Notes from yesterday's visit. The customer is a consumer brand that sells home therapy aids and has them made under contract. It wants an air-driven rehabilitation glove for the right hand, for people whose hand is weak or clenched after a stroke. The glove closes and opens the fingers and thumb for them. Volume is 30,000 a year.

The brand already has its table-top controller. This has one air outlet, +100 kPa and -60 kPa at about 4 L/min, and no electrical output. The outlet is a socket of 7.5 mm bore, 12 mm deep, with a spring latch centred 2.5 mm inside its face that lets go at a firm pull.

What they need:
- One adult size: 85 mm across the knuckles, fingers up to 18 mm thick, middle finger 75 mm from web to tip.
- Each finger curls through at least 135° in all and the thumb through 100°, in 5 s, and is then opened again.
- Each digit can lift 0.1 kg, as its share of a ball or a glass.
- The user chooses at the glove which digits move, with the other hand.
- A helper can put it on a clenched hand, and can release the air in seconds without tools or power.
- Nothing hard touches the skin. Materials meet the REACH limits for skin contact.
- At most 300 g with its hose, which is at least 0.8 m long. Nothing stands more than 40 mm above the back of the hand, so that a loose sleeve still goes over it.
- Twenty minutes a day for two years, indoors, 10 to 30 °C.

They want to pay about 18 US dollars ex works.

The maker would be a mid-sized contract factory with a machine shop, injection and blow moulding, extrusion, cutting and sewing rooms, film welding, sheet-metal work and electronics assembly. It has regular suppliers for castings, springs, rubber, fasteners, motors and air fittings.

## Design

**Closing and opening on one hose**

The controller gives air and no current, so air has to do the work at the fingers. The hardest lift is 0.1 kg at the end of a long finger, 84.5 mm beyond the knuckle's fold: 0.1 × 9.81 × 0.0845 = 0.083 N m, and about 0.01 N m more for the fittings on the finger.

A clenched hand must also be opened, and that settles the actuator. A flat pouch welded from film is cheap and would curl a finger, but under suction it collapses and pulls nothing. A bellows pushes and pulls. I lay one along the back of each digit and tie its underside to cloth. Pressure lengthens the bellows more than the cloth, so the digit curls; suction straightens it.

With crests of 18 mm, roots of 10.5 mm and a 0.4 mm wall, the mean bore is 13.85 mm, or 151 mm². At 100 kPa that gives 15 N. The axis lies 14 mm above the cloth and 15 mm from its middle, so a straight digit gets 0.226 N m. I count on 0.20 N m. Suction pulls with 9 N.

Raising the axis to 25 mm would give 0.39 N m, but the band over the bellows would rise with it, and its pad would top out about 47 mm above the skin. The limit is 40 mm, so the axis stays low, at 14 mm.

The bellows has four ribs between clips. Five groups bend on each long finger, 33° each; four bend on the little finger, 37.5° each; three on the thumb, 37° each. At 33° the ribs must open by 15 × 0.576 = 8.6 mm, plus about 3 mm for the cloth's own stretch. A group 12 mm long holds about 36 mm of wall, so it can unfold that far.

I estimate a strain of 16 to 25 % in the ribs at full curl, still to be tested. Polyethylene would yield, so I need an elastomer. Moulded silicone rubber would do, but its core must be stripped out of every rib, and the price rules that out. I choose plasticised PVC, blow moulded in one piece from open neck to closed tip, in a phthalate-free grade. It stiffens markedly toward 10 °C, which costs lift at full curl; that is to be tested, and may call for a softer grade. I list each bellows in lengths that end at clips, so that none spans two bending joints; all come from the same shot.

**Holding 15 N on soft cloth**

A closed ring that fits a 10.5 mm neck can't pass over 18 mm ribs. The clips are therefore hooks, open at one side, with a 7.5 mm mouth through which the neck snaps. There are 28 a glove, or 840,000 a year, so they are injection moulded in ABS with 1° of draft and pockets in both faces. The clips, plates and end fittings come to about 66 g in ABS. In aluminium they would weigh 2.6 times as much and take the glove past 300 g.

Under each foot lies a plate whose hollow post passes through the cloth and is cemented into the foot. The end fittings carry the thrust, which tries to tip them with about 0.23 N m. The tip bracket therefore has a plate 18 × 20.5 × 2.2 mm. Spread over that area, the moment presses with about 226 / (18 × 20.5² / 6) = 0.18 MPa at the edge. Whether the skin bears that is to be tested; a longer plate would ease it. The base collar has a plate 26 mm long, 2.6 mm thick behind its post and 0.9 mm at the ends. A 3 mm foam lining covers all 38 plates.

At the wrist end an ABS nipple is cemented into the bellows' neck. The collar's rear wall snaps into its 6 mm waist and so takes both push and pull.

The cloth is 2 mm stretch neoprene, die-cut. The back of a finger grows by about 28 mm as it curls; I expect 15 mm from the cloth and 13 mm from the wrap moving with the loose skin. Each link has its own panel and so only one fold. The seams between links lie under the middles of the feet, where foot and plate clamp them; only the thumb's first seam lies 6 mm ahead of its foot's middle, in the open. The lining bridges them all. That costs sewing time.

For a clenched hand a closed glove is hopeless. The wrap opens flat, and its two flaps overlap on the palm with hook tape. The digits go into pockets 40.5 to 71 mm long, which stop short of the palm.

**Choosing the digits by hand**

Five solenoid valves, even at two dollars each, would take ten of the eighteen dollars and need wiring that the controller can't feed. I buy five small stopcocks instead, one in each digit's line. They turn with 0.03 N m, which the other hand can manage.

A plain two-way stopcock, shut on a curled digit, would trap its air, and pulling the hose wouldn't release it. Each plug is therefore bored in a T: when shut, it joins its digit to a 2 mm vent in the barrel's side. The usual three-way stopcock has an arm there. As long as the barbs, it would reach 11.5 mm from the axis, right up to the next digit's tube, so I order the barrel without it.

One hose feeds a manifold behind the wrist. Sealing its two shells against each other would need a long gasket. I put a small distributor with six barbs inside and cement its rim into the base. The shells part through the ports, so the tubes go on in the open; three screws then close the cover. The two rear ports are 6.4 mm for 7 mm tube and grip it, so that a tug doesn't reach the barbs.

The manifold and the thumb's stopcock hang on their tubes beyond the wrap's edge, where they could rest on a bare wrist. Each therefore carries its own 3 mm foam. The manifold's pad reaches 2 mm beyond it all round and has holes for the screws. The stopcock's is a disc of 18 mm on the end of the barrel, held by a ring of tape that leaves the plug free to turn.

All tubes are 4 × 7 mm silicone, bent no tighter than 21 mm. The bores in the fittings are 2.5 mm: 67 mL/s through 4.9 mm² is 14 m/s, which costs well under 1 kPa at each.

**Sewing first, stiff pieces after**

The wrap, panels and pockets are sewn while everything is soft. The plates and the digits' linings follow, those inside the pockets through the pocket mouths on a flat anvil. Each bellows gets its nipple, clips and end fittings on the bench, and the feet are then cemented onto their posts. The hand's lining goes in after that. The manifold, stopcocks, hose and the two foam pads are joined as a harness, which five short tubes connect to the nipples. The band goes over last and peels off. In service, the tubes pull off their barbs and free the stopcocks, and a bellows can be worked out of its hooks; the feet stay.

**Against the customer's list**

- **Curl:** 165° on the long fingers, 150° on the little finger and 111° on the thumb by geometry; to be tested on hands.
- **Opening:** to be tested. Suction gives a straight digit 9 × 15 = 135 N mm, or 0.14 N m; the buyer must say how firmly the hands clench.
- **Lift of 0.1 kg:** to be tested. A straight digit has 0.20 N m against about 0.09. At full curl I estimate that 0.094 N m is left on a long finger, 0.058 on the little finger and 0.062 on the thumb. The little finger then needs up to 0.1 × 9.81 × 0.043 = 0.042 N m for the load alone, which leaves little for its own weight; stopping it at the 135° asked would leave 0.088 N m.
- **5 s stroke:** to be tested, and tight. Filling needs about 0.25 L of free air, 4 s at 4 L/min if the flow held up to full pressure. I need the controller's flow near 100 kPa from the buyer.
- **Fit:** the finger pockets stretch by about 7 % round an 18 mm finger, and a 75 mm middle finger still lies under about 15 mm of its tip plate. The fit over the knuckles, and on a clenched hand, is to be tested.
- **Choice of digits:** met, with one stopcock each, turned by about 1 N at each end of its 28 mm handle.
- **Controller's socket:** met by size. The 7.3 mm plug goes 10 mm into the 7.5 mm bore, 12 mm deep, with its latch groove 2.5 mm in and its O-ring squeezed from 1.5 to 1.25 mm.
- **Release:** met. Pulling the plug vents every digit whose stopcock is open, and a shut stopcock has already vented its own. Even at only the 67 mL/s of filling, the 0.25 L in all five would leave through the hose in 4 s, and one digit's 0.05 L through its vent in 1 s.
- **Nothing hard on the skin:** met, with foam under all 38 plates, the manifold and the thumb's stopcock. That stopcock hangs aslant: over a level wrist its pad reaches 12 mm below the valve's middle and its hard parts only 8 mm, so the foam lands first. REACH is to be tested.
- **Mass:** I budget 200 g; the pieces add up to about 231 g. Over my budget, but within 300 g.
- **Hose and height:** the hose is met, with 1.0 m. The height is drawn as about 37 mm from the skin to the top of the index finger's handle when it is shut, but that valve hangs on its tubes. It is to be measured as worn, and tied down if it rides above 40 mm.
- **Two years' use:** about 90,000 cycles, to be tested. This is the weakest spot. The bellows may squirm sideways not far above 100 kPa, and the margin is unproven. It must be worked out before release; closer clips would raise it. Plasticiser from the PVC may also craze the ABS hooks, so the two must be aged together.
- **Price:** not costed, and the stopcock without its third arm needs a quote. Blow-moulded bellows, hand valves and shared clips serve it; the many small panels don't, and cutting the back in one is the first saving to try, if it still folds cleanly between the feet.

design.py (build123d, millimetres) builds the pieces and their assembly, and ends with product, the parts list, where each made piece names the folder of its shop programs. Its other words: bodies: what moves as one, the first standing still; joins: how the copies of a body hold; joints: a tree, each at 0 in the pose drawn; stops: copies that meet at the end of a range; springs: their two ends; cables: drawn only; order: each copy with the way it comes from, and how far; show: about six seconds of the product at work; stands: false if it is held, hung or bolted down; mounted: what a wall, door or bench holds; slings: cloth or cord fast to two bodies; yearly: how many are made in a year; spec: the ratings, loads, sizes and flows of such a product; drives: what moves each axis; tools: tool points with their payload. Part 1 of 2:

FILE: design.py
"""Pneumatic hand rehabilitation glove for the right hand, as it sits when worn: palm down, fingers toward +y."""

import math
from collections import namedtuple
from itertools import accumulate

from build123d import *


# ---------------------------------------------------------------- cloth
BACK_Z = 100  # back of the hand above the table
# Each fingertip fills its pocket. The back of a finger is 28 mm longer curled than straight: the cloth between the clips stretches by 15, and the wrap follows the loose skin of the hand by 13.
CLOTH = 2  # knit-faced stretch neoprene; made as "fabric"
LINING, LINING_W = 3, 22  # knit-faced foam between the plates and the skin
TAPE = 0.8  # edge binding and hook tape
BINDING_W = 6
POCKET_WALL = 1
STRIP_W = 25  # cloth along a digit
SLIT = 0.15  # between the knuckle panels of two fingers
THUMB_SEAM_AHEAD = 6  # black meets orange this far beyond the thumb's third clip
LEAST_LAP = 6.5  # of the lining beyond a seam
TIP_MARGIN = 11.5  # cloth beyond the middle of a tip bracket
FINGER_NOSE, FINGER_DEPTH = 13, 20
THUMB_NOSE, THUMB_DEPTH, THUMB_MARGIN = 21, 24, 13
FINGER_POCKET_L, LONG_POCKET_L, THUMB_POCKET_L = 58, 71, 40.5
WEB_Y, WEB_R = 70, 2  # the webs beside the middle finger, along it
PATCH_L, PATCH_W = 19, 20
THREAD_D, STITCH, STITCH_W = 0.4, 1.5, 1.5
BAND_RISE = 27  # underside of the band above the back

# ---------------------------------------------------------------- bellows
BELLOWS_STOCK = "PVC"
CREST_D, ROOT_D = 18, 10.5  # the necks under the clips have the roots' diameter
CREST_R, ROOT_R = 0.85, 0.45
RIB_WALL, NECK_WALL = 0.4, 0.45  # as the parison thins in blowing
RIBS = 4  # in a group, between two clips
PITCH, ROOT_PITCH, TIP_PITCH = 19, 23, 18  # clip to clip; the long fingers' first two are wider, each last one is closer
LIFT = 14  # axis of the bellows above the cloth
STEM_D, KNOB_D, KNOB_L = 5.5, 7.6, 4
FLANGE_D, FLANGE_T, FLANK = 10.5, 1.2, 0.1  # of the nipple, behind the base collar; its faces lean by FLANK for draft
WAIST_D, WAIST_PLAY = 6, 0.1  # the nipple's groove for the collar's rear wall
SPIGOT_D, SPIGOT_END, SPIGOT_CORE_D = 10, 3.6, 7.2  # solvent-cemented into the whole length of the neck, whose 9.6 bore is drawn as blown

# ---------------------------------------------------------------- clips
CLIP_W, CLIP_D, COLLAR_D = 7, 17, 18.5
CLIP_MOUTH, JAW_FLARE = 7.5, 3.5  # the neck snaps in between flared jaws
COLLAR_SEAT, COLLAR_STEP, WAIST_CATCH = SPIGOT_D + 2 * NECK_WALL, 0.3, 0.55  # the seat backs the cemented neck
WAIST_RELIEF = 2.2  # the collar's keyhole runs on past the waist, behind the nipple's flange, so that the hook can spring open
JAW_RIBS, JAW_RIB_D, JAW_RIB_PITCH = 4, 0.6, 1  # on the collar's lower jaw
CLIP_WALL, CLIP_WEB, POCKET_D = 1.05, 1, 18.8  # round and between the pockets in the faces of a clip, behind the ribs
FOOT_H = 7
LIP = 1.5  # rear wall of the collar and of the tip bracket
BRACKET_L, BRACKET_SHIFT, HOOD_R, STEM_MOUTH = 8.5, 1.5, 3.5, 4.7
HOOD_FLOOR, HOOD_ROOM = 4.8, 5  # the hollow's floor above the cloth, and its length
POST_L, POST_W, POST_WALL, POST_IN = 12, 4.4, 1.2, 3.5  # a backer's post bottoms in the foot, which sets the cloth's squeeze
CEMENT_GAP = 0.03  # a side, in a solvent-cemented seat
BACKER_L, BACKER_W, BACKER_T, BACKER_R = 11, 17, 1, 3
BACKER_SUNK = 0.9  # the cloth's squeeze between a foot and its plate
TIP_PLATE_REAR, TIP_PLATE_FRONT, TIP_PLATE_W, TIP_PLATE_T = 11.5, 9, 18, 2.2  # spreads the tip bracket's moment over the end of the finger
ANCHOR_REAR, ANCHOR_FRONT, ANCHOR_W, ANCHOR_T = 16, 10, 15, 2.6  # under a base collar, which the air's thrust would tip back
ANCHOR_END_T, CROWN_Y, CROWN_R = 0.9, -3, 5  # it is thickest behind the post, where it is bent most, and tapers to both ends
PLATE_EDGE_R, POST_ROOT = 0.6, 0.45  # toward the skin; the fillet at a post's root, in plate thicknesses
DRAFT = 1

# ---------------------------------------------------------------- air fittings
TUBE_D, TUBE_BORE, TUBE_SWELL = 7, 4, 7.6
TUBE_GRIP = 0.4  # drawn tight by this much; the tube's free bore is 1 mm under a barb
LOOP_R, HOSE_BEND_R = 3 * TUBE_D, 35
BARB_D, BARB_CREST, BARB_L, AIRWAY_D = 5, 5.6, 6, 2.5  # for 4 x 7 tube
BARREL_D, BARREL_LOW, BARREL_HIGH, RIM_D, BASE_RIM_D = 10.5, -6, 7, 12.5, 11.5
RING_Z, RING_W = 4.8, 0.5  # a fine groove round the barrel's rim
PLUG_D = 7
PLUG_PLAY = 0.2  # under the hub
VENT_D = 2  # lets a digit's air out to the room when its stopcock is shut
HUB_D, HUB_LOW, HANDLE_TOP = 10.5, BARREL_HIGH + PLUG_PLAY, 13.5
HANDLE_L, WING_W, WING_ROOT_W, WING_H = 28, 3.8, 5.8, 5  # the wings taper from the hub's middle
LUG_W, LUG_H, NOTCH_H = 2, 2.4, 3.2  # two lugs end the quarter turn
PLUG_CORE_D, RECESS_D = 3.6, 6
BARB_ROOT = 5.5  # from the barrel's axis
MANIFOLD_L, MANIFOLD_W, MANIFOLD_H, MANIFOLD_WALL, MANIFOLD_EDGE = 68, 35, 13, 1.2, 2.6
MANIFOLD_SEAM = 0.3  # the edges of both shells are broken where they meet
FRONT_PORTS = [16 * (k - 1.5) for k in range(4)]
REAR_PORTS = [-4.75, 4.75]
PORT_D, GRIP_PORT_D = 8.4, 6.4  # the shells clamp the two long tubes at the rear, so that a tug doesn't reach the barbs
CHAMBER_L, CHAMBER_W, CHAMBER_WALL = 56, 8, 1.2
SCREWS = [(0, 11), (-16, -11), (16, -11)]  # from below
SCREW_D, SCREW_L, SCREW_HEAD_D, SCREW_HEAD_H, SCREW_Z = 2.2, 6.5, 4.2, 1.83, -1.8
BOSS_D, BOSS_SPIGOT, PILOT_D, WELL_D = 4.5, 0.6, 1.7, 4.8  # the cover's bosses enter the base's and locate it
PAD_LAP, VALVE_PAD_D = 2, 18  # foam under the manifold, beyond its edge, and under the thumb's stopcock; both hang over the bare wrist
HOSE_PLUG_D, GRIP_D, GRIP_L, HOSE_PLUG_L = 7.3, 10, 10, 10
ORING_BORE, ORING_CORD = 5, 1.5
COIL_AT, COIL_RADII = (58, -212), [54, 50, 46, 42, 38, 21]  # spare hose on the table, by half turns

# ---------------------------------------------------------------- layout
THUMB_AT, THUMB_SPLAY, THUMB_ROLL = (-14.5, -35.5), 32.5, 50  # where the back turns down to the thumb
THUMB_FOLD_R, THUMB_SIDE, THENAR_R = 8, 26, 13
THUMB_SIDE_START = (THUMB_FOLD_R * math.sin(math.radians(THUMB_ROLL)), THUMB_FOLD_R * (math.cos(math.radians(THUMB_ROLL)) - 1))
LITTLE_AT, LITTLE_SPLAY = (37.7, -20), -8.5
BACK = Pos(0, 0, BACK_Z)
LONG, SHORT = [ROOT_PITCH] * 2 + [PITCH] * 4 + [TIP_PITCH], [PITCH] * 5 + [TIP_PITCH]

# place: on the cloth under the base collar, y along the digit; joints: the group of ribs over each; curl: degrees in all
# Every group of ribs from the knuckle to the tip bends, and the stretching cloth shares the wearer's three joints out among them.
Digit = namedtuple("Digit", "place pitches joints curl")
FINGER_JOINTS = {3: "knuckle", 4: "phalanx", 5: "middle joint", 6: "middle phalanx", 7: "end joint"}
DIGITS = {
    "index": Digit(Pos(-20, -7) * Rot(0, 0, 9.5), LONG, FINGER_JOINTS, 165),
    "middle": Digit(Pos(-0.5, 1.5) * Rot(0, 0, 2), LONG, FINGER_JOINTS, 165),
    "ring": Digit(Pos(20.7, -8.5) * Rot(0, 0, -3), LONG, FINGER_JOINTS, 165),
    "little": Digit(Pos(*LITTLE_AT) * Rot(0, 0, LITTLE_SPLAY), SHORT, {3: "knuckle", 4: "phalanx", 5: "middle joint", 6: "end joint"}, 150),
    "thumb": Digit(Pos(*THUMB_AT) * Rot(0, 0, THUMB_SPLAY) * Pos(-THUMB_SIDE_START[0], 0, THUMB_SIDE_START[1]) * Rot(0, -THUMB_ROLL, 0) * Pos(-STRIP_W / 2 - 0.5, 0, 0),
                   SHORT, {4: "knuckle", 5: "phalanx", 6: "end joint"}, 111),
}
FINGERS = ["index", "middle", "ring", "little"]


def hung(x, y, z, splay, pitch, lean=0):
    """Place of a fitting that hangs in the tubes, z above the back of the hand."""
    return Pos(x, y, z) * Rot(0, 0, splay) * Rot(-pitch, 0, 0) * Rot(0, lean, 0)


MANIFOLD = hung(17, -77, 18, 0, 12)  # the tubes climb toward the forearm
# Each stopcock lies in line with its two tubes, which bend no tighter than three diameters.
STOPCOCKS = {
    "index": hung(-11.4, -46.7, 13.2, 14.5, 4.5, -39),
    "middle": hung(4.5, -41.8, 13.3, 10.5, 4, -4),
    "ring": hung(21.9, -45.3, 14.4, 9.5, 2.5, -4),
    "little": hung(38.2, -49, 14.5, 10, 2, 3),
    "thumb": hung(-26.5, -86.6, 1, -3.5, 11.5, -61),
}
PATCHES = [Pos(-17.5, -29) * Rot(0, 0, -6), Pos(24, -46) * Rot(0, 0, LITTLE_SPLAY)]
HOOK_EDGE = [(-49, 40), (-43, -13), (-6, -70)]  # where the inner flap's hook panel begins


def clip_y(digit, k):
    """Clip k along its digit; 0 is the base collar."""
    return sum(DIGITS[digit].pitches[:k])


def panel_y(digit, group):
    """Where the cloth under a group of ribs begins: under the middle of a foot, or at the thumb's black seam."""
    return clip_y(digit, group - 1) + THUMB_SEAM_AHEAD * ((digit, group) == ("thumb", 4))


def joint_y(digit, group):
    """The cloth's fold line under a group of ribs: midway between two clips, but clear of the seam, and behind the tip plate."""
    return max(clip_y(digit, group - 1) + PITCH / 2 * (group < groups(digit)), panel_y(digit, group) + LEAST_LAP)


def groups(digit):
    return len(DIGITS[digit].pitches)


def foot_y(digit, k):
    """The same for the feet, of which the last is the tip bracket's."""
    return clip_y(digit, k) + BRACKET_SHIFT * (k == groups(digit))


def on_digit(digit, x, y, z=0):
    return DIGITS[digit].place * Pos(x, y, z)


def plan(place):
    return place.position.X, place.position.Y


def rounded(corners):
    """A face through corners (x, y) or (x, y, radius)."""
    with BuildSketch() as shape:
        Polygon(*[c[:2] for c in corners], align=None)
        for x, y, *radius in corners:
            if radius:
                fillet(shape.vertices().sort_by_distance((x, y, 0))[0], radius[0])
    face = shape.face()
    return face if face.normal_at().Z > 0 else -face


# ================================================================ cloth that goes round the hand
Fold = namedtuple("Fold", "start end u z radius before after")


class Side:
    """The way a cloth leaves the back of the hand over rounds (u, z, radius of its middle) and ends flat on the palm.
    u runs outward from the point at, v along the folds, and s is u as it lies on the cutting table."""

    def __init__(self, at, splay, outward, rounds):
        a = math.radians(splay)
        self.origin, self.out, self.along = Vector(*at), Vector(math.cos(a), math.sin(a)) * outward, Vector(-math.sin(a), math.cos(a))
        self.level, self.folds = rounds[0][1] + rounds[0][2], []
        s, before = rounds[0][0], 0
        for (u, z, r), onward in zip(rounds, [*rounds[1:], None]):
            after, run = math.pi, 0
            if onward:
                span = math.hypot(onward[0] - u, onward[1] - z)
                after = math.atan2(z - onward[1], onward[0] - u) + math.asin((r - onward[2]) / span)
                run = math.sqrt(span**2 - (r - onward[2]) ** 2)
            self.folds.append(Fold(s, s + r * (after - before), u, z, r, before, after))
            s, before = self.folds[-1].end + run, after

    def flat(self, s, v, *radius):
        p = self.origin + self.out * s + self.along * v
        return (p.X, p.Y, *radius)

    def palm(self, x, y, *radius):
        """Where a point of the palm lies on the cutting table."""
        p, last = Vector(x, y) - self.origin, self.folds[-1]
        return self.flat(last.end + last.u - p.dot(self.out), p.dot(self.along), *radius)

    def plane(self, s):
        """The plane that touches the cloth's middle at s."""
        fold = max((f for f in self.folds if f.start <= s), default=self.folds[0])
        bent = min(max(s, fold.start), fold.end)
        a = fold.before + (bent - fold.start) / fold.radius
        onward, normal = self.out * math.cos(a) - Vector(0, 0, math.sin(a)), self.out * math.sin(a) + Vector(0, 0, math.cos(a))
        return Plane(self.origin + self.out * fold.u + Vector(0, 0, fold.z) + normal * fold.radius + onward * (s - bent), onward, normal)

    def point(self, s, v, height):
        plane = self.plane(s)
        return plane.origin + self.along * v + plane.z_dir * height

    def laid(self, s):
        """Takes the cloth at s from the cutting table to its place."""
        return self.plane(s).location * Plane(self.flat(s, 0), self.out, (0, 0, 1)).location.inverse()

    def strip(self, start, end):
        return rounded([self.flat(start, -300), self.flat(end, -300), self.flat(end, 300), self.flat(start, 300)])

    def spans(self, pattern, s):
        """From and to, along the folds, wherever the pattern has cloth at s."""
        found = pattern.intersect(Edge.make_line(self.flat(s, -300), self.flat(s, 300)))
        return sorted(sorted((e.position_at(t) - self.origin).dot(self.along) for t in (0, 1)) for e in found.edges()) if found else []


def draped(pattern, sides, thickness, lift=0):
    """A flat pattern laid over the sides, its middle lift above theirs: flats are extruded, folds are lofted."""
    low, high = lift - thickness / 2, lift + thickness / 2
    flats = [(pattern.cut(*[side.strip(side.folds[0].start, 400) for side in sides]), Pos(0, 0, sides[0].level))]
    solids = []
    for side in sides:
        for fold, end in zip(side.folds, [*(f.start for f in side.folds[1:]), 400]):
            flats.append((pattern.intersect(side.strip(fold.end, end)), side.laid(fold.end)))
            steps = [fold.start + (fold.end - fold.start) * k / 10 for k in range(11)]
            for run in zip(*[side.spans(pattern, s) for s in steps]):
                solids.append(Solid.make_loft([Wire.make_polygon([side.point(s, a, low), side.point(s, b, low), side.point(s, b, high), side.point(s, a, high)])
                                               for s, (a, b) in zip(steps, run)]))
    for part, place in flats:
        solids += [Solid.extrude(face, (0, 0, thickness)).moved(place * Pos(0, 0, low)) for face in (part.faces() if part else [])]
    with BuildPart() as cloth:
        add(solids[0].fuse(*solids[1:], tol=1e-4) if solids[1:] else solids[0])
    return cloth.part


def on_cloth(sides, p, height):
    """Where a point of a pattern comes to lie, height above the cloth's middle."""
    for side in sides:
        s, v = (p - side.origin).dot(side.out), (p - side.origin).dot(side.along)
        if s > side.folds[0].start:
            return Pos(side.point(s, v, height))
    return Pos(p.X, p.Y, sides[0].level + height)


ROLL = math.radians(THUMB_ROLL)
HALF = CLOTH / 2
THENAR_U = THUMB_SIDE_START[0] + THUMB_SIDE * math.cos(ROLL) - THENAR_R * math.sin(ROLL)
THENAR_Z = THUMB_SIDE_START[1] - THUMB_SIDE * math.sin(ROLL) - THENAR_R * math.cos(ROLL)
INNER_FLAP_Z = THENAR_Z - THENAR_R  # outer faces of the layers on the palm
OUTER_FLAP_Z = INNER_FLAP_Z - TAPE - CLOTH
TAB_Z = OUTER_FLAP_Z - TAPE - CLOTH
THUMB_AXIS = on_digit("thumb", 0, 0, LIFT).position - Vector(*THUMB_AT)
EDGE_U, EDGE_R, HEEL_U, HEEL_R = 9.5, 4.5, -4, 16  # the little finger's side of the hand

WRAP_THUMB = Side(THUMB_AT, THUMB_SPLAY, -1, [(0, -THUMB_FOLD_R, THUMB_FOLD_R - HALF), (THENAR_U, THENAR_Z, THENAR_R - HALF)])
WRAP_LITTLE = Side(LITTLE_AT, LITTLE_SPLAY, 1, [(EDGE_U, -EDGE_R, EDGE_R - HALF), (HEEL_U, OUTER_FLAP_Z + HEEL_R, HEEL_R - HALF)])
WRAP = [WRAP_THUMB, WRAP_LITTLE]
BAND_THUMB = Side(THUMB_AT, THUMB_SPLAY, -1, [(-7, BAND_RISE - 24, 24 + HALF), (THUMB_AXIS.dot(WRAP_THUMB.out), THUMB_AXIS.Z, COLLAR_D / 2 + HALF), (THENAR_U, TAB_Z + 16, 16 - HALF)])
BAND_LITTLE = Side(LITTLE_AT, LITTLE_SPLAY, 1, [(-12, BAND_RISE - 17.5, 17.5 + HALF), (EDGE_U, -EDGE_R, EDGE_R + HALF), (HEEL_U, TAB_Z + HEEL_R + 3, HEEL_R + 3 - HALF)])
BAND = [BAND_THUMB, BAND_LITTLE]
THUMB_S = WRAP_THUMB.folds[0].end + STRIP_W / 2 + 0.5  # the thumb's centre line on the cutting table
THUMB_EDGE_S = THUMB_S + STRIP_W / 2
THUMB_WEB_S, THUMB_WEB_V = -2, 71  # the bottom of the web between thumb and index
THUMB_SEAM_V = panel_y("thumb", 4)
THUMB_INNER = [(THUMB_WEB_S, THUMB_WEB_V), (-1.5, panel_y("thumb", 5)), (THUMB_EDGE_S - STRIP_W, panel_y("thumb", 6))]  # from there its cloth narrows to the strip


def on_table(digit, x, y):
    """A point of a digit's cloth on the cutting table."""
    return WRAP_THUMB.flat(THUMB_S - x, y) if digit == "thumb" else plan(on_digit(digit, x, y))


def pierced(outline, feet):
    """A pattern with the slot for the post of each foot (digit, k)."""
    with BuildSketch() as pattern:
        add(outline)
        for digit, k in feet:
            SlotCenterPoint(*[on_table(digit, x, foot_y(digit, k)) for x in (0, (POST_L - POST_W) / 2)], POST_W, mode=Mode.SUBTRACT)
    return pattern.face()


def beside(digit, y, neighbour):
    """The point of a finger's cross line y that lies SLIT off its neighbour's strip."""
    x = math.copysign(STRIP_W / 2 + SLIT, FINGERS.index(digit) - FINGERS.index(neighbour))
    (x0, y0), (x1, y1) = [plan(DIGITS[digit].place.inverse() * on_digit(neighbour, x, along)) for along in (0, 100)]
    return on_table(digit, x0 + (x1 - x0) * (y - y0) / (y1 - y0), y)


KNUCKLE_Y, PHALANX_Y, LITTLE_KNUCKLE_Y = panel_y("middle", 3), panel_y("middle", 4), panel_y("little", 3)
SEAM = [WRAP_THUMB.flat(THUMB_EDGE_S, THUMB_SEAM_V), WRAP_THUMB.flat(THUMB_WEB_S, THUMB_SEAM_V), (-32, 25), (-12, 29.5), (8, 30.5), on_table("little", -STRIP_W / 2 - SLIT, LITTLE_KNUCKLE_Y)]
THUMB_WEB = [WRAP_THUMB.flat(*THUMB_INNER[0]), (-40.5, 29.5, 10), on_table("index", -STRIP_W / 2, KNUCKLE_Y)]


def wrap_outline():
    thumb, little = WRAP_THUMB, WRAP_LITTLE
    return rounded([
        *SEAM, little.flat(little.folds[0].end + 3, LITTLE_KNUCKLE_Y),
        little.flat(little.folds[1].start + 10, 33, 40), little.palm(16, 7, 60), little.palm(-22, 0, 30), little.palm(-41, -21, 12), little.palm(-13, -68, 16), little.palm(24, -72, 60),
        little.flat(little.folds[0].end, -52), (12, -74, 20), thumb.flat(thumb.folds[1].start, -31, 60),
        thumb.palm(-2, -69, 30), thumb.palm(28, -64, 18), thumb.palm(30, -12, 20), thumb.palm(-42, 29, 14), thumb.flat(thumb.folds[1].start + 8, THUMB_SEAM_V, 30),
    ])


def wrap_pattern():
    return pierced(wrap_outline(), [(f, k) for f in FINGERS for k in (0, 1)] + [("little", 2)] + [("thumb", k) for k in range(4)])


def within(inset):
    """The wrap less inset all round."""
    return Face(wrap_outline().outer_wire().offset_2d(-inset))


def binding_pattern():
    """One run round the wrap's free edge, from the thumb to the little finger."""
    with BuildSketch() as tape:
        add(wrap_outline())
        add(within(BINDING_W), mode=Mode.SUBTRACT)
        start, end = WRAP_THUMB.folds[1].start - 1, WRAP_LITTLE.folds[0].end + 1
        add(rounded([WRAP_THUMB.flat(start, 30), WRAP_THUMB.flat(start, 90), WRAP_LITTLE.flat(end, 90), WRAP_LITTLE.flat(end, 0)]), mode=Mode.SUBTRACT)
    return tape.face()


def hook_panel_pattern():
    """Fills the inner flap up to the binding."""
    with BuildSketch() as pattern:
        add(within(BINDING_W + 0.3))
        add(rounded([WRAP_THUMB.palm(*p) for p in [*HOOK_EDGE, (60, -70), (60, 40)]]), mode=Mode.INTERSECT)
    return pattern.face()


def lining_pattern():
    """Covers every plate on the back of the hand, and backs the seam between black and orange, up to the knuckles' folds"""
    thumb, little, half = WRAP_THUMB, WRAP_LITTLE, LINING_W / 2
    s, u, rear = THUMB_S + half, EDGE_U - 0.1, -ANCHOR_REAR - 2
    thumb_fold, little_fold = joint_y("thumb", 4), joint_y("little", 3)
    knuckles = [on_table(f, x, joint_y(f, 3)) for f in FINGERS[:3] for x in (-half, half)]
    return rounded([thumb.flat(s, rear, 5), thumb.flat(s, thumb_fold), thumb.flat(THUMB_WEB_S, thumb_fold), (-37, 28, 8), *knuckles,
                    on_table("little", -STRIP_W / 2, little_fold), little.flat(u, little_fold), little.flat(u, rear, 5), (0, -30, 15), thumb.flat(8, rear, 5)])


def back_panel_pattern():
    strip = STRIP_W / 2
    return pierced(rounded([
        *SEAM[:0:-1], *THUMB_WEB, on_table("index", strip + SLIT, KNUCKLE_Y), beside("middle", KNUCKLE_Y, "index"), beside("middle", KNUCKLE_Y, "ring"),
        on_table("ring", -strip - SLIT, KNUCKLE_Y), beside("ring", KNUCKLE_Y, "little"),
    ]), [(f, 2) for f in FINGERS[:3]])


def between_feet(corners, digit, group):
    """A link's panel, notched at each end for a post."""
    return pierced(rounded(corners), [(digit, group - 1), (digit, group)])


def middle_knuckle_pattern():
    """Reaches to both neighbours."""
    ends = KNUCKLE_Y, PHALANX_Y
    return between_feet([*(beside("middle", y, "index") for y in ends), *(beside("middle", y, "ring") for y in ends[::-1])], "middle", 3)


def middle_phalanx_pattern():
    """Ends the webs on both sides of the middle finger."""
    left, right = [[beside("middle", PHALANX_Y, neighbour), beside("middle", WEB_Y, neighbour), (*on_table("middle", x, WEB_Y), WEB_R), on_table("middle", x, panel_y("middle", 5))]
                   for neighbour, x in (("index", -STRIP_W / 2), ("ring", STRIP_W / 2))]
    return between_feet([*left, *right[::-1]], "middle", 4)


def ring_knuckle_pattern():
    """Narrowed beside the little finger."""
    ends = KNUCKLE_Y, PHALANX_Y
    return between_feet([*(on_table("ring", -STRIP_W / 2, y) for y in ends), *(beside("ring", y, "little") for y in ends[::-1])], "ring", 3)


def thumb_knuckle_pattern():
    corners = [(THUMB_EDGE_S, THUMB_SEAM_V), (THUMB_WEB_S, THUMB_SEAM_V), *THUMB_INNER[:2], (THUMB_EDGE_S, THUMB_INNER[1][1])]
    return pierced(rounded([WRAP_THUMB.flat(*c) for c in corners]), [("thumb", 4)])


def thumb_phalanx_pattern():
    corners = [*THUMB_INNER[1:], *((THUMB_EDGE_S, v) for _, v in THUMB_INNER[:0:-1])]
    return between_feet([WRAP_THUMB.flat(*c) for c in corners], "thumb", 5)


def finger_panel_pattern():
    with BuildSketch() as pattern:
        Rectangle(STRIP_W, PITCH, align=(Align.CENTER, Align.MIN))
        with Locations((0, 0), (0, PITCH)):
            SlotOverall(POST_L, POST_W, mode=Mode.SUBTRACT)
    return pattern.face()


TIP_FOOT = TIP_PITCH + BRACKET_SHIFT  # from the last clip
FINGERTIP, THUMB_TIP = (TIP_MARGIN, FINGER_NOSE), (THUMB_MARGIN, THUMB_NOSE)


def tongue(width, full, nose):
    """A strip that is full long at its whole width and ends in half an ellipse."""
    with BuildSketch() as pattern:
        with BuildLine():
            Polyline((-width / 2, full), (-width / 2, 0), (width / 2, 0), (width / 2, full))
            add(Edge.make_ellipse(width / 2, nose, Plane((0, full, 0)), 0, 180))
        make_face()
    return pattern.face()


def tip_pattern(margin, nose):
    """From the last clip to the rounded tip."""
    with BuildSketch() as pattern:
        add(tongue(STRIP_W, TIP_FOOT + margin - nose, nose))
        with Locations((0, 0), (0, TIP_FOOT)):
            SlotOverall(POST_L, POST_W, mode=Mode.SUBTRACT)
    return pattern.face()


LINK_LININGS = {"Finger lining": PITCH, "Short lining": PITCH / 2 + LEAST_LAP}  # lengths, from fold to fold


def link_lining_pattern(piece):
    with BuildSketch() as pattern:
        Rectangle(LINING_W, LINK_LININGS[piece], align=(Align.CENTER, Align.MIN))
    return pattern.face()


def tip_lining_pattern(margin, nose):
    """From the last fold to the end of the pocket."""
    return tongue(LINING_W, TIP_FOOT + margin - nose - LEAST_LAP, nose - (STRIP_W - LINING_W) / 2)


def tab_end(side, patch, way, half, reach):
    """The two round corners of a tab that ends reach beyond the middle of its hook patch."""
    return [side.palm(*plan(patch * Pos(way * reach, y)), half - 1.5) for y in (half, -half)]


def band_pattern():
    thumb, little = BAND_THUMB, BAND_LITTLE
    near, far = tab_end(thumb, PATCHES[0], 1, 18, 16), tab_end(little, PATCHES[1], -1, 16.5, 14)
    return rounded([
        (0, -13, 60), (20, -15.5, 6), little.flat(-8, -4.5, 8), little.flat(little.folds[1].start, -4.5, 30), little.flat(little.folds[2].start, -8, 40), *far,
        little.flat(little.folds[2].start + 8, -42, 25), little.flat(little.folds[1].start - 8, -13.5, 20), (26, -30, 8), (2, -28, 40), thumb.flat(thumb.folds[0].end, 9, 30),
        thumb.flat(thumb.folds[1].start, 4, 40), thumb.flat(thumb.folds[2].start, 0, 40), thumb.palm(*plan(PATCHES[0] * Pos(-8, -18)), 20), *near[::-1],
        thumb.palm(*plan(PATCHES[0] * Pos(-30, 17)), 20), thumb.flat(thumb.folds[1].end, 30, 40), thumb.flat(thumb.folds[0].end, 27, 60),
    ])


PAD_S = BAND_THUMB.folds[0].end
PAD_SEAM = [BAND_THUMB.flat(PAD_S + 11, 14), (-20, -24.5, 40), (2, -21.5, 60), (20.5, -24.5)]


def pad_pattern(front):
    """The two halves of the pad on the band, which meet in a seam."""
    thumb = BAND_THUMB
    if front:
        return rounded([*[(x, y + 0.3, *r) for x, y, *r in PAD_SEAM], (20.5, -13.5, 1), (0, -10.5, 70), thumb.flat(PAD_S + 4, 28.5, 1.5)])
    return rounded([*[(x, y - 0.3, *r) for x, y, *r in PAD_SEAM], (25.5, -29, 2), (24, -36, 1.5), (2, -31, 40), (-17, -34.5, 30), thumb.flat(PAD_S + 8.5, -1, 1.5)])


def patch_pattern():
    with BuildSketch() as pattern:
        RectangleRounded(PATCH_L, PATCH_W, 2)
    return pattern.face()


def cut_flat(pattern, thickness):
    with BuildPart() as cloth:
        extrude(pattern, thickness, dir=(0, 0, -1))
    return cloth.part


def make_wrap():
    return draped(wrap_pattern(), WRAP, CLOTH)


def make_binding():
    return draped(binding_pattern(), WRAP, TAPE, (CLOTH + TAPE) / 2)


def make_hook_panel():
    return cut_flat(hook_panel_pattern(), TAPE)


# The lining is cemented over all plates and onto the cloth round them. It is drawn flat, with the plates sunk into it, where it swells softly over them
def make_lining():
    return draped(lining_pattern(), WRAP[:1], LINING, -(CLOTH + LINING) / 2)


def make_link_lining(piece):
    return cut_flat(link_lining_pattern(piece), LINING)


def make_tip_lining(tip):
    return cut_flat(tip_lining_pattern(*tip), LINING)


# The two plies break joint, and no seam bends or carries the thrust alone. Two panels are sewn together under the middle of a foot, which clamps both ends onto the backer;
# they are cemented to foot and backer, and the lining straps the seam with a lap of 6.5 to 9.5 mm on each side. The thrust of 15 N shears the laps with 0.1 N/mm2.
def make_back_panel():
    return cut_flat(back_panel_pattern(), CLOTH)


def make_middle_knuckle_panel():
    return cut_flat(middle_knuckle_pattern(), CLOTH)


def make_middle_phalanx_panel():
    return cut_flat(middle_phalanx_pattern(), CLOTH)


def make_ring_knuckle_panel():
    return cut_flat(ring_knuckle_pattern(), CLOTH)


def make_thumb_knuckle_panel():
    return draped(thumb_knuckle_pattern(), WRAP[:1], CLOTH)


def make_thumb_phalanx_panel():
    return draped(thumb_phalanx_pattern(), WRAP[:1], CLOTH)


def make_finger_panel():
    return cut_flat(finger_panel_pattern(), CLOTH)


def make_fingertip_panel():
    return cut_flat(tip_pattern(*FINGERTIP), CLOTH)


def make_thumb_tip_panel():
    return cut_flat(tip_pattern(*THUMB_TIP), CLOTH)


def make_band():
    return draped(band_pattern(), BAND, CLOTH)


def make_pad(front):
    return draped(pad_pattern(front), BAND[:1], CLOTH, CLOTH)


def make_hook_patch():
    return cut_flat(patch_pattern(), TAPE)


# length, nose and depth of the pockets
FINGER_POCKET = (FINGER_POCKET_L, FINGER_NOSE, FINGER_DEPTH)
LONG_POCKET = (LONG_POCKET_L, FINGER_NOSE, FINGER_DEPTH)
THUMB_POCKET = (THUMB_POCKET_L, THUMB_NOSE, THUMB_DEPTH)
POCKETS = {"index": FINGER_POCKET, "middle": LONG_POCKET, "ring": LONG_POCKET, "little": FINGER_POCKET, "thumb": THUMB_POCKET}


def pocket_y(digit):
    """A pocket's mouth along its digit."""
    return foot_y(digit, groups(digit)) + (THUMB_MARGIN if digit == "thumb" else TIP_MARGIN) - POCKETS[digit][0]


def finger_form(length, nose, depth, start=-90, arc=360, inset=0, behind=0):
    """A finger of oval section along y, with a rounded tip, less inset all round; start and arc run from +x downward."""
    r = STRIP_W / 2 - inset
    stretch = (nose - inset) / r
    near, far = -behind / stretch, (length - nose) / stretch
    with BuildPart() as finger:
        with BuildSketch(Plane.XY.rotated((0, start, 0))):
            with BuildLine():
                Polyline((0, far + r), (0, near), (r, near), (r, far))
                RadiusArc((r, far), (0, far + r), -r)
            make_face()
        revolve(axis=Axis.Y, revolution_arc=arc)
    return finger.part.solid().transform_geometry(Matrix([[1, 0, 0, 0], [0, stretch, 0, 0], [0, 0, (depth - inset) / r, 0], [0, 0, 0, 1]]))


# A pocket is cut flat, as wide as its section is round, and eased in at the nose as it is sewn; here it takes that shape over a form
def pocket(sizes, start, arc):
    with BuildPart() as part:
        add(finger_form(*sizes, start, arc))
        add(finger_form(*sizes, start - 20, arc + 40, POCKET_WALL, 1), mode=Mode.SUBTRACT)
    return part.part


def make_finger_pocket(sizes):
    return pocket(sizes, 0, 180)


def make_thumb_pocket(inner):
    return pocket(THUMB_POCKET, 0 if inner else 90, 90)


# ================================================================ bellows
# Each digit has one bellows, blown in one piece from its open neck to its closed knob, with no joint in its wall.
BELLOWS = {"Long": LONG, "Short": SHORT}
LENGTHS = {"root": (0, 2), "joint": (2, 3), "tip": (-2, -1)}  # from clip, to clip
BRACKET_REAR = BRACKET_SHIFT - BRACKET_L / 2  # from the last clip place
NECK_END = LIP - CLIP_W / 2 + WAIST_PLAY / 2  # at the base collar's rear wall


def to_axis(corners):
    return [(0, corners[0][1]), *corners, (0, corners[-1][1])]


def rib(pitch, wall):
    """Half a rib in section, from root to root; less a wall, its inside."""
    root, crest = Vector(ROOT_D / 2 + ROOT_R, 0), Vector(CREST_D / 2 - CREST_R, pitch / 2)
    flank = math.atan2(pitch / 2, crest.X - root.X) - math.asin((CREST_R + ROOT_R) / (crest - root).length)
    across = Vector(-math.sin(flank), math.cos(flank))
    foot, low, high = Vector(ROOT_D / 2 - wall, 0), root + across * (ROOT_R + wall), crest - across * (CREST_R - wall)
    far_foot, far_low, far_high = [(p.X, pitch - p.Y) for p in (foot, low, high)]
    with BuildSketch() as shape:
        with BuildLine():
            Polyline(far_foot, (0, pitch), (0, 0), foot)
            RadiusArc(foot, low, ROOT_R + wall)
            Line(low, high)
            ThreePointArc(high, (CREST_D / 2 - wall, pitch / 2), far_high)
            Line(far_high, far_low)
            RadiusArc(far_low, far_foot, ROOT_R + wall)
        make_face()
    return shape.face()


def bellows_outline(pitches, inside=False, start=NECK_END):
    """Half of a whole bellows in section, y from its base collar."""
    clips, half, ramp = [0, *accumulate(pitches)], CLIP_W / 2, 0.5
    wall = RIB_WALL * inside
    root, neck, stem, knob = ROOT_D / 2 - wall, ROOT_D / 2 - NECK_WALL * inside, STEM_D / 2 - wall, KNOB_D / 2 - wall
    shoulder, throat = clips[-1] + BRACKET_REAR - 0.1 - wall, clips[-1] + BRACKET_REAR + LIP + 0.1 + wall / 2
    parts = [rounded(to_axis([(neck, start), (neck, half - ramp), (root, half)]))]
    parts += [rounded(to_axis([(root, y - half), (neck, y - half + ramp), (neck, y + half - ramp), (root, y + half)])) for y in clips[1:-1]]
    for y, pitch in zip(clips, pitches):
        step = (pitch - CLIP_W) / RIBS
        parts += [Pos(0, y + half + k * step) * rib(step, wall) for k in range(RIBS)]
    # Stem and knob are narrower than the parison and come out nearly solid; they are drawn with the ribs' wall
    parts.append(rounded(to_axis([(root, clips[-1] - half), (root, shoulder - 0.1, 0.5 - wall), (stem, shoulder, 0.3 + wall), (stem, throat, 0.3 + wall),
                                  (knob, throat + 0.6, 0.8 - wall), (knob, throat + KNOB_L - 1.2 - wall, 1.4 - wall), (0.8, throat + KNOB_L - 1.5 * wall, 0.8)])))
    with BuildSketch() as shape:
        add(parts)
    return shape.face()


def clip_places(size, length):
    """The clips between which a length of bellows lies."""
    clips = [0, *accumulate(BELLOWS[size])]
    return [clips[k] for k in LENGTHS[length]]


def make_bellows(size, length):
    """Along z from the length's first clip; the root takes in the open neck, and the tip the knob."""
    first, last = clip_places(size, length)
    rear, front = first - CLIP_W * (length == "root"), last + 2 * BRACKET_L * (length == "tip")
    with BuildSketch() as wall:
        add(bellows_outline(BELLOWS[size]))
        add(bellows_outline(BELLOWS[size], inside=True), mode=Mode.SUBTRACT)
        add(rounded(to_axis([(CREST_D, rear), (CREST_D, front)])), mode=Mode.INTERSECT)
    with BuildPart() as part:
        revolve(Plane.XZ * Pos(0, -first) * wall.face(), Axis.Z)
    return part.part


def nipple_bore():
    return turned([(AIRWAY_D / 2, NIPPLE_SEAT - BARB_L), (AIRWAY_D / 2 + 0.12, NECK_END + 1.2), (SPIGOT_CORE_D / 2 - 0.1, NECK_END + 1.8), (SPIGOT_CORE_D / 2, SPIGOT_END)])


NIPPLE_SEAT = -CLIP_W / 2 - FLANGE_T  # where the tube ends


def make_nipple():
    """Its waist takes the push and pull of the air into the base collar's rear wall; its barb holds the tube, and its drafted, seamless spigot is cemented into the bellows"""
    waist, lead = NECK_END - LIP - WAIST_PLAY, SPIGOT_END - 0.5
    flange = [(FLANGE_D / 2, NIPPLE_SEAT + FLANK, 0.3), (FLANGE_D / 2, waist - FLANK), (WAIST_D / 2, waist), (WAIST_D / 2, NECK_END)]
    spigot = [(SPIGOT_D / 2, NECK_END + FLANK), (SPIGOT_D / 2 - (lead - NECK_END) * math.tan(math.radians(DRAFT)), lead), (ROOT_D / 2 - NECK_WALL - 0.15, SPIGOT_END)]
    with BuildPart() as part:
        add(turned([*((r, -y) for r, y in barb(-NIPPLE_SEAT)[::-1]), *flange, *spigot]))
        add(nipple_bore(), mode=Mode.SUBTRACT)
    return part.part


# ================================================================ clips
def arch(width):
    """A clip's outline across the digit, standing on the cloth."""
    with BuildSketch() as shape:
        with BuildLine():
            Polyline((-width / 2, LIFT), (-width / 2, 0), (width / 2, 0), (width / 2, LIFT))
            ThreePointArc((width / 2, LIFT), (0, LIFT + width / 2), (-width / 2, LIFT))
        make_face()
    return shape.face()


def hook(width, bore, mouth, flare=0, ribs=0):
    """The arch with a seat for the bellows, open toward +x; its lower jaw may be ribbed."""
    lip, toe = Vector(math.sqrt(bore**2 - mouth**2) / 2 + 0.8, LIFT - mouth / 2), Vector(width / 2 + 1, FOOT_H)
    with BuildSketch() as shape:
        add(arch(width))
        with Locations((0, LIFT)):
            Circle(bore / 2, mode=Mode.SUBTRACT)
        Polygon((0, lip.Y), lip, toe, (toe.X, lip.Y + mouth + flare), (lip.X, lip.Y + mouth), (0, lip.Y + mouth), align=None, mode=Mode.SUBTRACT)
        for k in range(ribs):
            with Locations(toe + (lip - toe).normalized() * (k + 2) * JAW_RIB_PITCH):
                Circle(JAW_RIB_D / 2)
    return shape.face()


def post(inset, height):
    """The drafted body of a backer's post, from the sole of the foot upward."""
    with BuildPart() as body:
        with BuildSketch():
            SlotOverall(POST_L - 2 * inset, POST_W - 2 * inset)
        extrude(amount=height, taper=DRAFT)
    return body.part


def socket():
    """For the backer's post, whose rim stops on its floor"""
    return post((CLOTH - BACKER_SUNK) * math.tan(math.radians(DRAFT)) - CEMENT_GAP, POST_IN)


def face_pocket(width, bore, depth):
    """Cores a hook from its front face, round the seat and within the ribs' outline"""
    with BuildSketch() as shape:
        with Locations((0, LIFT)):
            Circle(POCKET_D / 2)
            Circle(bore / 2 + CLIP_WALL, mode=Mode.SUBTRACT)
        add(arch(width - 2 * CLIP_WALL), mode=Mode.INTERSECT)
        Polygon((0, LIFT), (0, LIFT - bore / 2 - CLIP_WALL + 0.1), (width / 2, FOOT_H - CLIP_WALL), (width / 2, LIFT + width), align=None, mode=Mode.SUBTRACT)
        fillet(shape.vertices().filter_by(lambda v: v.Y < LIFT - 1), 0.4)
    with BuildPart() as room:
        extrude(Plane.XZ.offset(-CLIP_W / 2) * shape.face(), depth, taper=DRAFT)
    return room.part


def make_clip():
    front = face_pocket(CLIP_D, ROOT_D, (CLIP_W - CLIP_WEB) / 2)
    with BuildPart() as part:
        extrude(Plane.XZ * hook(CLIP_D, ROOT_D, CLIP_MOUTH, JAW_FLARE), CLIP_W / 2, both=True, taper=DRAFT)
        add([front, front.mirror(Plane.XZ), socket()], mode=Mode.SUBTRACT)
    return part.part


def keyhole():
    """The collar's rear wall; the nipple's waist snaps in under one catch."""
    r = WAIST_D / 2 + WAIST_PLAY / 2
    with BuildSketch() as shape:
        add(arch(COLLAR_D))
        with Locations((0, LIFT)):
            SlotCenterPoint((-WAIST_RELIEF / 2, 0), (0, 0), 2 * r, mode=Mode.SUBTRACT)
            catch = WAIST_D / 2 - WAIST_CATCH
            Polygon((0, -r), (COLLAR_D, -r - 1), (COLLAR_D, r + 4), (r - 0.7, catch), (0, catch), align=None, mode=Mode.SUBTRACT)
    return shape.face()


def make_base_collar():
    parting, mouth = Plane.XZ.offset(CLIP_W / 2 - LIP), COLLAR_SEAT - 0.1
    with BuildPart() as part:
        extrude(parting * hook(COLLAR_D, COLLAR_SEAT, mouth, ribs=JAW_RIBS), 2 * LIP - CLIP_W, taper=DRAFT)
        extrude(parting * hook(COLLAR_D - 2 * COLLAR_STEP, COLLAR_SEAT, mouth), LIP - CLIP_W, taper=DRAFT)
        extrude(parting * keyhole(), LIP)
        add([face_pocket(COLLAR_D - 2 * COLLAR_STEP, COLLAR_SEAT, CLIP_W - 2 * LIP), socket()], mode=Mode.SUBTRACT)
    return part.part


def bracket_room(reach):
    """The hollow of the tip bracket's hood, open toward -x as far as reach."""
    r, rear, slope = CLIP_D / 2 - LIP - 0.1, LIP - BRACKET_L / 2, math.tan(math.radians(DRAFT * 0.7))
    flare = reach * slope
    with BuildPart() as room:
        with BuildSketch(Plane.XZ.offset(BRACKET_L / 2)):
            with BuildLine():
                Polyline((0, LIFT + r), (-reach, LIFT + r + flare), (-reach, HOOD_FLOOR - flare), (r, HOOD_FLOOR + r * slope), (r, LIFT))
                RadiusArc((0, LIFT + r), (r, LIFT), r)
            make_face()
        extrude(amount=-BRACKET_L)
        for y, facing in ((rear + HOOD_ROOM, 1), (rear, -1)):
            split(bisect_by=Plane((0, y, 0), z_dir=(slope, facing, 0)), keep=Keep.BOTTOM)
        fillet(room.faces().sort_by(Axis.Y)[-1].edges().sort_by(Axis.X)[1:], LIP)
    return room.part


def stem_slot(reach):
    """The keyhole in the tip bracket's rear wall, into which the stem snaps."""
    with BuildPart() as slot:
        with BuildSketch(Plane.XZ.offset(BRACKET_L / 2)):
            with Locations((0, LIFT)):
                Circle(STEM_D / 2)
                Polygon((0, STEM_MOUTH / 2), (-STEM_D / 2, STEM_MOUTH / 2), (-reach, STEM_D * 0.7), (-reach, -STEM_D * 0.7), (-STEM_D / 2, -STEM_MOUTH / 2), (0, -STEM_MOUTH / 2), align=None)
        extrude(amount=-LIP - 0.1)
    return slot.part

def make_tip_bracket():
    with BuildPart() as part:
        extrude(Plane.XZ.offset(BRACKET_L / 2) * arch(CLIP_D), -BRACKET_L, taper=DRAFT)
        fillet(part.edges().group_by(Axis.Y)[-1].sort_by(Axis.Z)[1:], HOOD_R)
        add([bracket_room(CLIP_D), stem_slot(CLIP_D / 2 + 1), socket()], mode=Mode.SUBTRACT)
    return part.part


POST_H = CLOTH - BACKER_SUNK + POST_IN


def plate_with_post(width, rear, front, thickness, nose_r=BACKER_R, ends=None):
    """Lies between the cloth and the lining; its hollow post passes through the cloth and is solvent-cemented into the foot"""
    corners = [(width / 2, -rear, BACKER_R), (width / 2, front, nose_r)]
    with BuildPart() as part:
        extrude(rounded([*corners, *((-x, y, r) for x, y, r in corners[::-1])]), -thickness)
        if ends:
            side = rounded([(-rear, 0), (-rear, -ends), (CROWN_Y, -thickness, CROWN_R), (front, -ends), (front, 0)])
            extrude(Plane.YZ * side, width, both=True, mode=Mode.INTERSECT)
        rim = part.faces().filter_by(lambda face: abs(face.normal_at().Z) < 0.5)
        fillet(rim.edges().filter_by(lambda edge: all(v.Z < -PLATE_EDGE_R for v in edge.vertices())), PLATE_EDGE_R)
        add(post(0, POST_H))
        fillet(part.faces().filter_by(Plane.XY).sort_by(Axis.Z)[-2].inner_wires()[0].edges(), POST_ROOT * thickness)
        chamfer(part.edges().group_by(Axis.Z)[-1], 0.3)
        add(Pos(0, 0, POST_H) * Rot(180, 0, 0) * post(POST_WALL, POST_H), mode=Mode.SUBTRACT)
    return part.part


def make_backer():
    return plate_with_post(BACKER_W, BACKER_L / 2, BACKER_L / 2, BACKER_T)


def make_anchor_plate():
    return plate_with_post(ANCHOR_W, ANCHOR_REAR, ANCHOR_FRONT, ANCHOR_T, ANCHOR_W / 2 - 0.5, ANCHOR_END_T)


def make_tip_plate():
    return plate_with_post(TIP_PLATE_W, TIP_PLATE_REAR, TIP_PLATE_FRONT, TIP_PLATE_T, TIP_PLATE_W / 2 - 0.5)


# ================================================================ stopcock
# A bought infusion-type valve, leak-tested by its maker. Its soft, cored plug turns with 0.03 N m, a third of what slews the thumb's valve on its tubes.
# The plug is bored in a T. Open, its side bore faces the barrel's wall; shut, it faces the digit's barb, and the through bore leads on to the vent
# Of its inside only the airways, the plug's core and the stops of the quarter turn are drawn
STOPCOCK = "stopcock that vents its outlet when shut, with barbs for 4 mm tube, 3 bar, turning torque 0.03 N m"


def barb(root):
    """A barb along y for 4 x 7 tube, as (r, y) corners from its root."""
    return [(BARB_D / 2, root), (BARB_D / 2, root + BARB_L - 2.5), (BARB_CREST / 2, root + BARB_L - 2.5), (BARB_D / 2 - 0.2, root + BARB_L)]


def turned(corners, plane=Plane.XY):
    """A solid of revolution about the plane's y axis."""
    with BuildPart() as part:
        revolve(plane * rounded(to_axis(corners)), Axis(plane.origin, plane.y_dir))
    return part.part


def stop_notches():
    """The quarter turn of each lug in the barrel's rim, clockwise from +y and -y."""
    w, far = LUG_W / 2, RIM_D / 2 + 1.5
    with BuildPart() as notches:
        with BuildSketch(Plane.XY.offset(BARREL_HIGH - NOTCH_H)):
            with PolarLocations(0, 2):
                Polygon((-w, -w), (far, -w), (far, far), (-w, far), align=None)
        extrude(amount=NOTCH_H)
        fillet(notches.edges().group_by(Axis.Z)[0], NOTCH_H - LUG_H - PLUG_PLAY)
    return notches.part


def make_stopcock_body():
    r, rim = BARREL_D / 2, RIM_D / 2
    with BuildPart() as part:
        add(turned([(BASE_RIM_D / 2, BARREL_LOW), (BASE_RIM_D / 2, BARREL_LOW + 1.2), (r, BARREL_LOW + 1.6), (r, BARREL_HIGH - NOTCH_H - 2.5), (rim, BARREL_HIGH - NOTCH_H - 0.5), (rim, BARREL_HIGH)], Plane.XZ))
        for way in (0, 180):
            add(turned([(BARB_D / 2 + 0.3, 0), (BARB_D / 2 + 0.3, BARB_ROOT), *barb(BARB_ROOT)]), rotation=(0, 0, way))
        with Locations((0, 0, RING_Z)):
            Torus(rim, RING_W / 2, mode=Mode.SUBTRACT)
        Hole(PLUG_D / 2)
        Cylinder(AIRWAY_D / 2, 4 * BARB_ROOT + 2 * BARB_L, rotation=(90, 0, 0), mode=Mode.SUBTRACT)
        Cylinder(VENT_D / 2, BARREL_D, rotation=(0, 90, 0), align=(Align.CENTER, Align.CENTER, Align.MIN), mode=Mode.SUBTRACT)
        add(stop_notches(), mode=Mode.SUBTRACT)
    return part.part


def handle_outline(inset):
    tip, root, reach = WING_W / 2 - inset, WING_ROOT_W / 2 - inset, (HANDLE_L - WING_W) / 2
    with BuildSketch() as handle:
        with BuildLine():
            for end in (reach, -reach):
                flank = Line((root, 0), (tip, end))
                TangentArc((tip, end), (-tip, end), tangent=flank % 1)
                Line((-tip, end), (-root, 0))
        make_face()
        Circle(HUB_D / 2 - inset)
        fillet([v for v in handle.vertices() if HUB_D / 4 < abs(v.Y) < HUB_D / 2], 2.5 + inset)
    return handle.face()


def plug_hollow():
    """The recess in the hub, which runs on down as a core."""
    return turned([(PLUG_CORE_D / 2, AIRWAY_D), (PLUG_CORE_D / 2 + 0.2, HUB_LOW + 2), (RECESS_D / 2 - 0.1, HUB_LOW + 2.6), (RECESS_D / 2, HANDLE_TOP)], Plane.XZ)


def make_stopcock_plug():
    with BuildPart() as part:
        loft([Pos(0, 0, HANDLE_TOP - WING_H) * handle_outline(0), Pos(0, 0, HANDLE_TOP) * handle_outline(WING_H * math.tan(math.radians(DRAFT)))], ruled=True)
        fillet(part.edges().group_by(Axis.Z)[-1], 0.6)
        add(turned([(PLUG_D / 2, BARREL_LOW), (PLUG_D / 2, HUB_LOW), (HUB_D / 2 - 0.2, HUB_LOW), (HUB_D / 2 - 0.2, HANDLE_TOP - WING_H)], Plane.XZ))
        with BuildSketch(Plane.XY.offset(HANDLE_TOP - WING_H)):
            Rectangle(LUG_W, RIM_D)
        extrude(amount=BARREL_HIGH - LUG_H - HANDLE_TOP + WING_H)
        add(plug_hollow(), mode=Mode.SUBTRACT)
        Cylinder(AIRWAY_D / 2, HUB_D, rotation=(90, 0, 0), mode=Mode.SUBTRACT)
        Cylinder(VENT_D / 2, PLUG_D, rotation=(0, -90, 0), align=(Align.CENTER, Align.CENTER, Align.MIN), mode=Mode.SUBTRACT)
    return part.part


# ================================================================ manifold
# Two shells that part through the ports: the tubes go onto their barbs in the open, and the cover is screwed on last.
PORTS = [(x, 1) for x in FRONT_PORTS] + [(x, -1) for x in REAR_PORTS]
FLOOR_Z = MANIFOLD_WALL - MANIFOLD_H / 2
RIB_W, RIB_H = 0.9, 1.2  # two ribs on the floor make the groove for the distributor's rim
RIM_PLAY = 0.1  # on each side of the rim, at the groove's mouth; the cement fills it
UP, DOWN = 1, -1


def dome(way, inset=0):
    """The outside of the upper or lower shell; less its wall, its room."""
    with BuildPart() as body:
        with BuildSketch():
            SlotOverall(MANIFOLD_L - 2 * inset, MANIFOLD_W - 2 * inset)
        extrude(amount=way * (MANIFOLD_H / 2 - inset), taper=DRAFT)
        fillet(body.edges().group_by(Axis.Z)[-1 if way == UP else 0], MANIFOLD_EDGE - inset)
    return body.part


def port_holes():
    with BuildPart() as holes:
        for x, side in PORTS:
            with BuildSketch(Plane.XZ.offset(-side * CHAMBER_W)):
                with Locations((x, 0)):
                    Circle((PORT_D if side > 0 else GRIP_PORT_D) / 2)
            extrude(amount=-side * MANIFOLD_W / 2)
    return holes.part


def shell(way):
    with BuildPart() as part:
        add(dome(way))
        chamfer(part.edges().group_by(Axis.Z)[0 if way == UP else -1], MANIFOLD_SEAM)
        add([dome(way, MANIFOLD_WALL), port_holes()], mode=Mode.SUBTRACT)
    return part.part


def at_screws(corners):
    """A turned shape at each screw."""
    return [Pos(*at) * turned(corners, Plane.XZ) for at in SCREWS]


def pilot_holes():
    return at_screws([(SCREW_D / 2, -BOSS_SPIGOT), (PILOT_D / 2, 0.5 - BOSS_SPIGOT), (PILOT_D / 2 - 0.05, 0.25 - FLOOR_Z)])


def make_manifold_cover():
    with BuildPart() as part:
        add(shell(UP))
        add(at_screws([(BOSS_D / 2 - 0.3, -BOSS_SPIGOT), (BOSS_D / 2, 0.3 - BOSS_SPIGOT), (BOSS_D / 2 + 0.06, -FLOOR_Z)]))
        add(pilot_holes(), mode=Mode.SUBTRACT)
    return part.part


def chamber(inset):
    with BuildSketch() as shape:
        RectangleRounded(CHAMBER_L - 2 * inset, CHAMBER_W - 2 * inset, 2.5 - inset)
    return shape.face()


def screw_wells():
    return at_screws([(WELL_D / 2 + 0.1, -MANIFOLD_H / 2), (WELL_D / 2, SCREW_Z)])


def make_manifold_base():
    slope = math.tan(math.radians(DRAFT))
    rim_outside, rim_inside = -(FLOOR_Z + RIB_H) * slope, CHAMBER_WALL + RIB_H * slope
    with BuildPart() as part:
        add(shell(DOWN))
        with BuildSketch(Plane.XY.offset(FLOOR_Z)):
            for inset in (rim_outside - RIM_PLAY - RIB_W, rim_inside + RIM_PLAY):
                add(chamber(inset))
                add(chamber(inset + RIB_W), mode=Mode.SUBTRACT)
        extrude(amount=RIB_H)
        add(at_screws([(WELL_D / 2 + MANIFOLD_WALL + 0.1, FLOOR_Z), (WELL_D / 2 + MANIFOLD_WALL, 0)]))
        seat = [(SCREW_D / 2 + 0.1, SCREW_Z), (SCREW_D / 2 + 0.1, -BOSS_SPIGOT), (BOSS_D / 2 + 0.1, -BOSS_SPIGOT), (BOSS_D / 2 + 0.1, 0)]
        add([*screw_wells(), *at_screws(seat)], mode=Mode.SUBTRACT)
    return part.part


def make_manifold_pad():
    """Foam on the underside of the base, with holes for the screws"""
    with BuildSketch() as pattern:
        SlotOverall(MANIFOLD_L + 2 * PAD_LAP, MANIFOLD_W + 2 * PAD_LAP)
        with Locations(*SCREWS):
            Circle(WELL_D / 2 + 0.1, mode=Mode.SUBTRACT)
    return cut_flat(pattern.face(), LINING)


def make_stopcock_pad():
    """Foam on the end of the thumb's barrel, held by a ring of tape that leaves the plug free"""
    with BuildSketch() as pattern:
        Circle(VALVE_PAD_D / 2)
    return cut_flat(pattern.face(), LINING)


def make_screw():
    r, head = SCREW_D / 2, SCREW_HEAD_D / 2
    with BuildPart() as part:
        add(turned([(0.2, -SCREW_L), (r, 0.8 * SCREW_D - SCREW_L), (r, 0), (head, 0), (head, SCREW_HEAD_H, 0.7)], Plane.XZ))
        with BuildSketch(Plane.XY.offset(SCREW_HEAD_H)):
            with PolarLocations(0, 2, angular_range=180):
                Rectangle(SCREW_D, 0.5)
        extrude(amount=-1, mode=Mode.SUBTRACT)
    return part.part


def chamber_room():
    with BuildPart() as room:
        extrude(Plane.XY.offset(FLOOR_Z) * chamber(CHAMBER_WALL), -2 * FLOOR_Z - 0.5 - CHAMBER_WALL, taper=DRAFT)
    return room.part


def make_distributor():
    """One chamber with six barbs; its rim is solvent-cemented all round into the groove of the base, which is its floor"""
    with BuildPart() as part:
        extrude(chamber(0), -FLOOR_Z - 0.5, taper=DRAFT)
        fillet(part.edges().group_by(Axis.Z)[-1], 1.2)
        extrude(chamber(0), FLOOR_Z, taper=DRAFT)
        chamfer(part.edges().group_by(Axis.Z)[0], 0.3)
        for x, side in PORTS:
            with Locations(Pos(x, 0, 0) * Rot(0, 0, 90 - 90 * side)):
                add(turned([(BARB_D / 2, 0), *barb(CHAMBER_W / 2)[1:]]))
                Cylinder(AIRWAY_D / 2, CHAMBER_W + BARB_L, rotation=(-90, 0, 0), align=(Align.CENTER, Align.CENTER, Align.MIN), mode=Mode.SUBTRACT)
        add(chamber_room(), mode=Mode.SUBTRACT)
    return part.part


GROOVE_Y, GROOVE_W = -GRIP_L - HOSE_PLUG_L + 3.5, 2
LATCH_Y, LATCH_W, LATCH_DEPTH = -GRIP_L - 2.5, 1.6, 0.8


def hose_plug_bore():
    return turned([(AIRWAY_D / 2 + 0.15, -GRIP_L - HOSE_PLUG_L), (AIRWAY_D / 2, BARB_L)])


def make_hose_plug():
    """For the controller's 7.5 mm socket, whose latch drops into the second groove; taken out, it vents the glove"""
    r, end = HOSE_PLUG_D / 2, -GRIP_L - HOSE_PLUG_L
    grooves = [corner for y, w, floor in ((GROOVE_Y, GROOVE_W, ORING_BORE / 2), (LATCH_Y, LATCH_W, r - LATCH_DEPTH))
               for corner in ((r, y - w / 2), (floor, y - w / 2), (floor, y + w / 2), (r, y + w / 2))]
    grip = [(r, -GRIP_L), (GRIP_D / 2, -GRIP_L), (GRIP_D / 2, 1.5 - GRIP_L), (r + 0.2, 2.5 - GRIP_L), (r + 0.2, -2.5), (GRIP_D / 2, -1.5), (GRIP_D / 2, 0)]
    with BuildPart() as part:
        add(turned([(r - 0.7, end), (r, end + 1), *grooves, *grip, *barb(0)]))
        add(hose_plug_bore(), mode=Mode.SUBTRACT)
    return part.part


def make_o_ring():
    with BuildPart() as part:
        Torus((ORING_BORE + ORING_CORD) / 2, ORING_CORD / 2)
    return part.part


# ================================================================ tubes
def mouth(place, y, way):
    """Where a tube starts on a barb: the place's y axis, or its opposite, points along the tube."""
    return place * Pos(0, y, 0) * Rot(0, 0, 90 - 90 * way)


def ahead(place, y):
    return (place * Pos(0, y, 0)).position


def heading(place):
    return ahead(place, 1) - place.position


COIL_Z = GRIP_D / 2 - BACK_Z
COIL_X = list(accumulate([COIL_AT[0], *(2 * r * (-1) ** (k + 1) for k, r in enumerate(COIL_RADII))]))
HOSE_PLUG = Pos(COIL_X[-1], COIL_AT[1] - BARB_L, COIL_Z)


def coil():
    """The spare hose lies on the table in a clockwise spiral."""
    y = COIL_AT[1]
    return [Edge.make_three_point_arc((a, y, COIL_Z), ((a + b) / 2, y + (b - a) / 2, COIL_Z), (b, y, COIL_Z)) for a, b in zip(COIL_X, COIL_X[1:])]


def port(x, side):
    return mouth(MANIFOLD * Pos(x, 0, 0), side * CHAMBER_W / 2, side)


THUMB_MOUTH, LOOP_PORT, SUPPLY_PORT = mouth(STOPCOCKS["thumb"], -BARB_ROOT, -1), port(REAR_PORTS[0], -1), port(REAR_PORTS[1], -1)
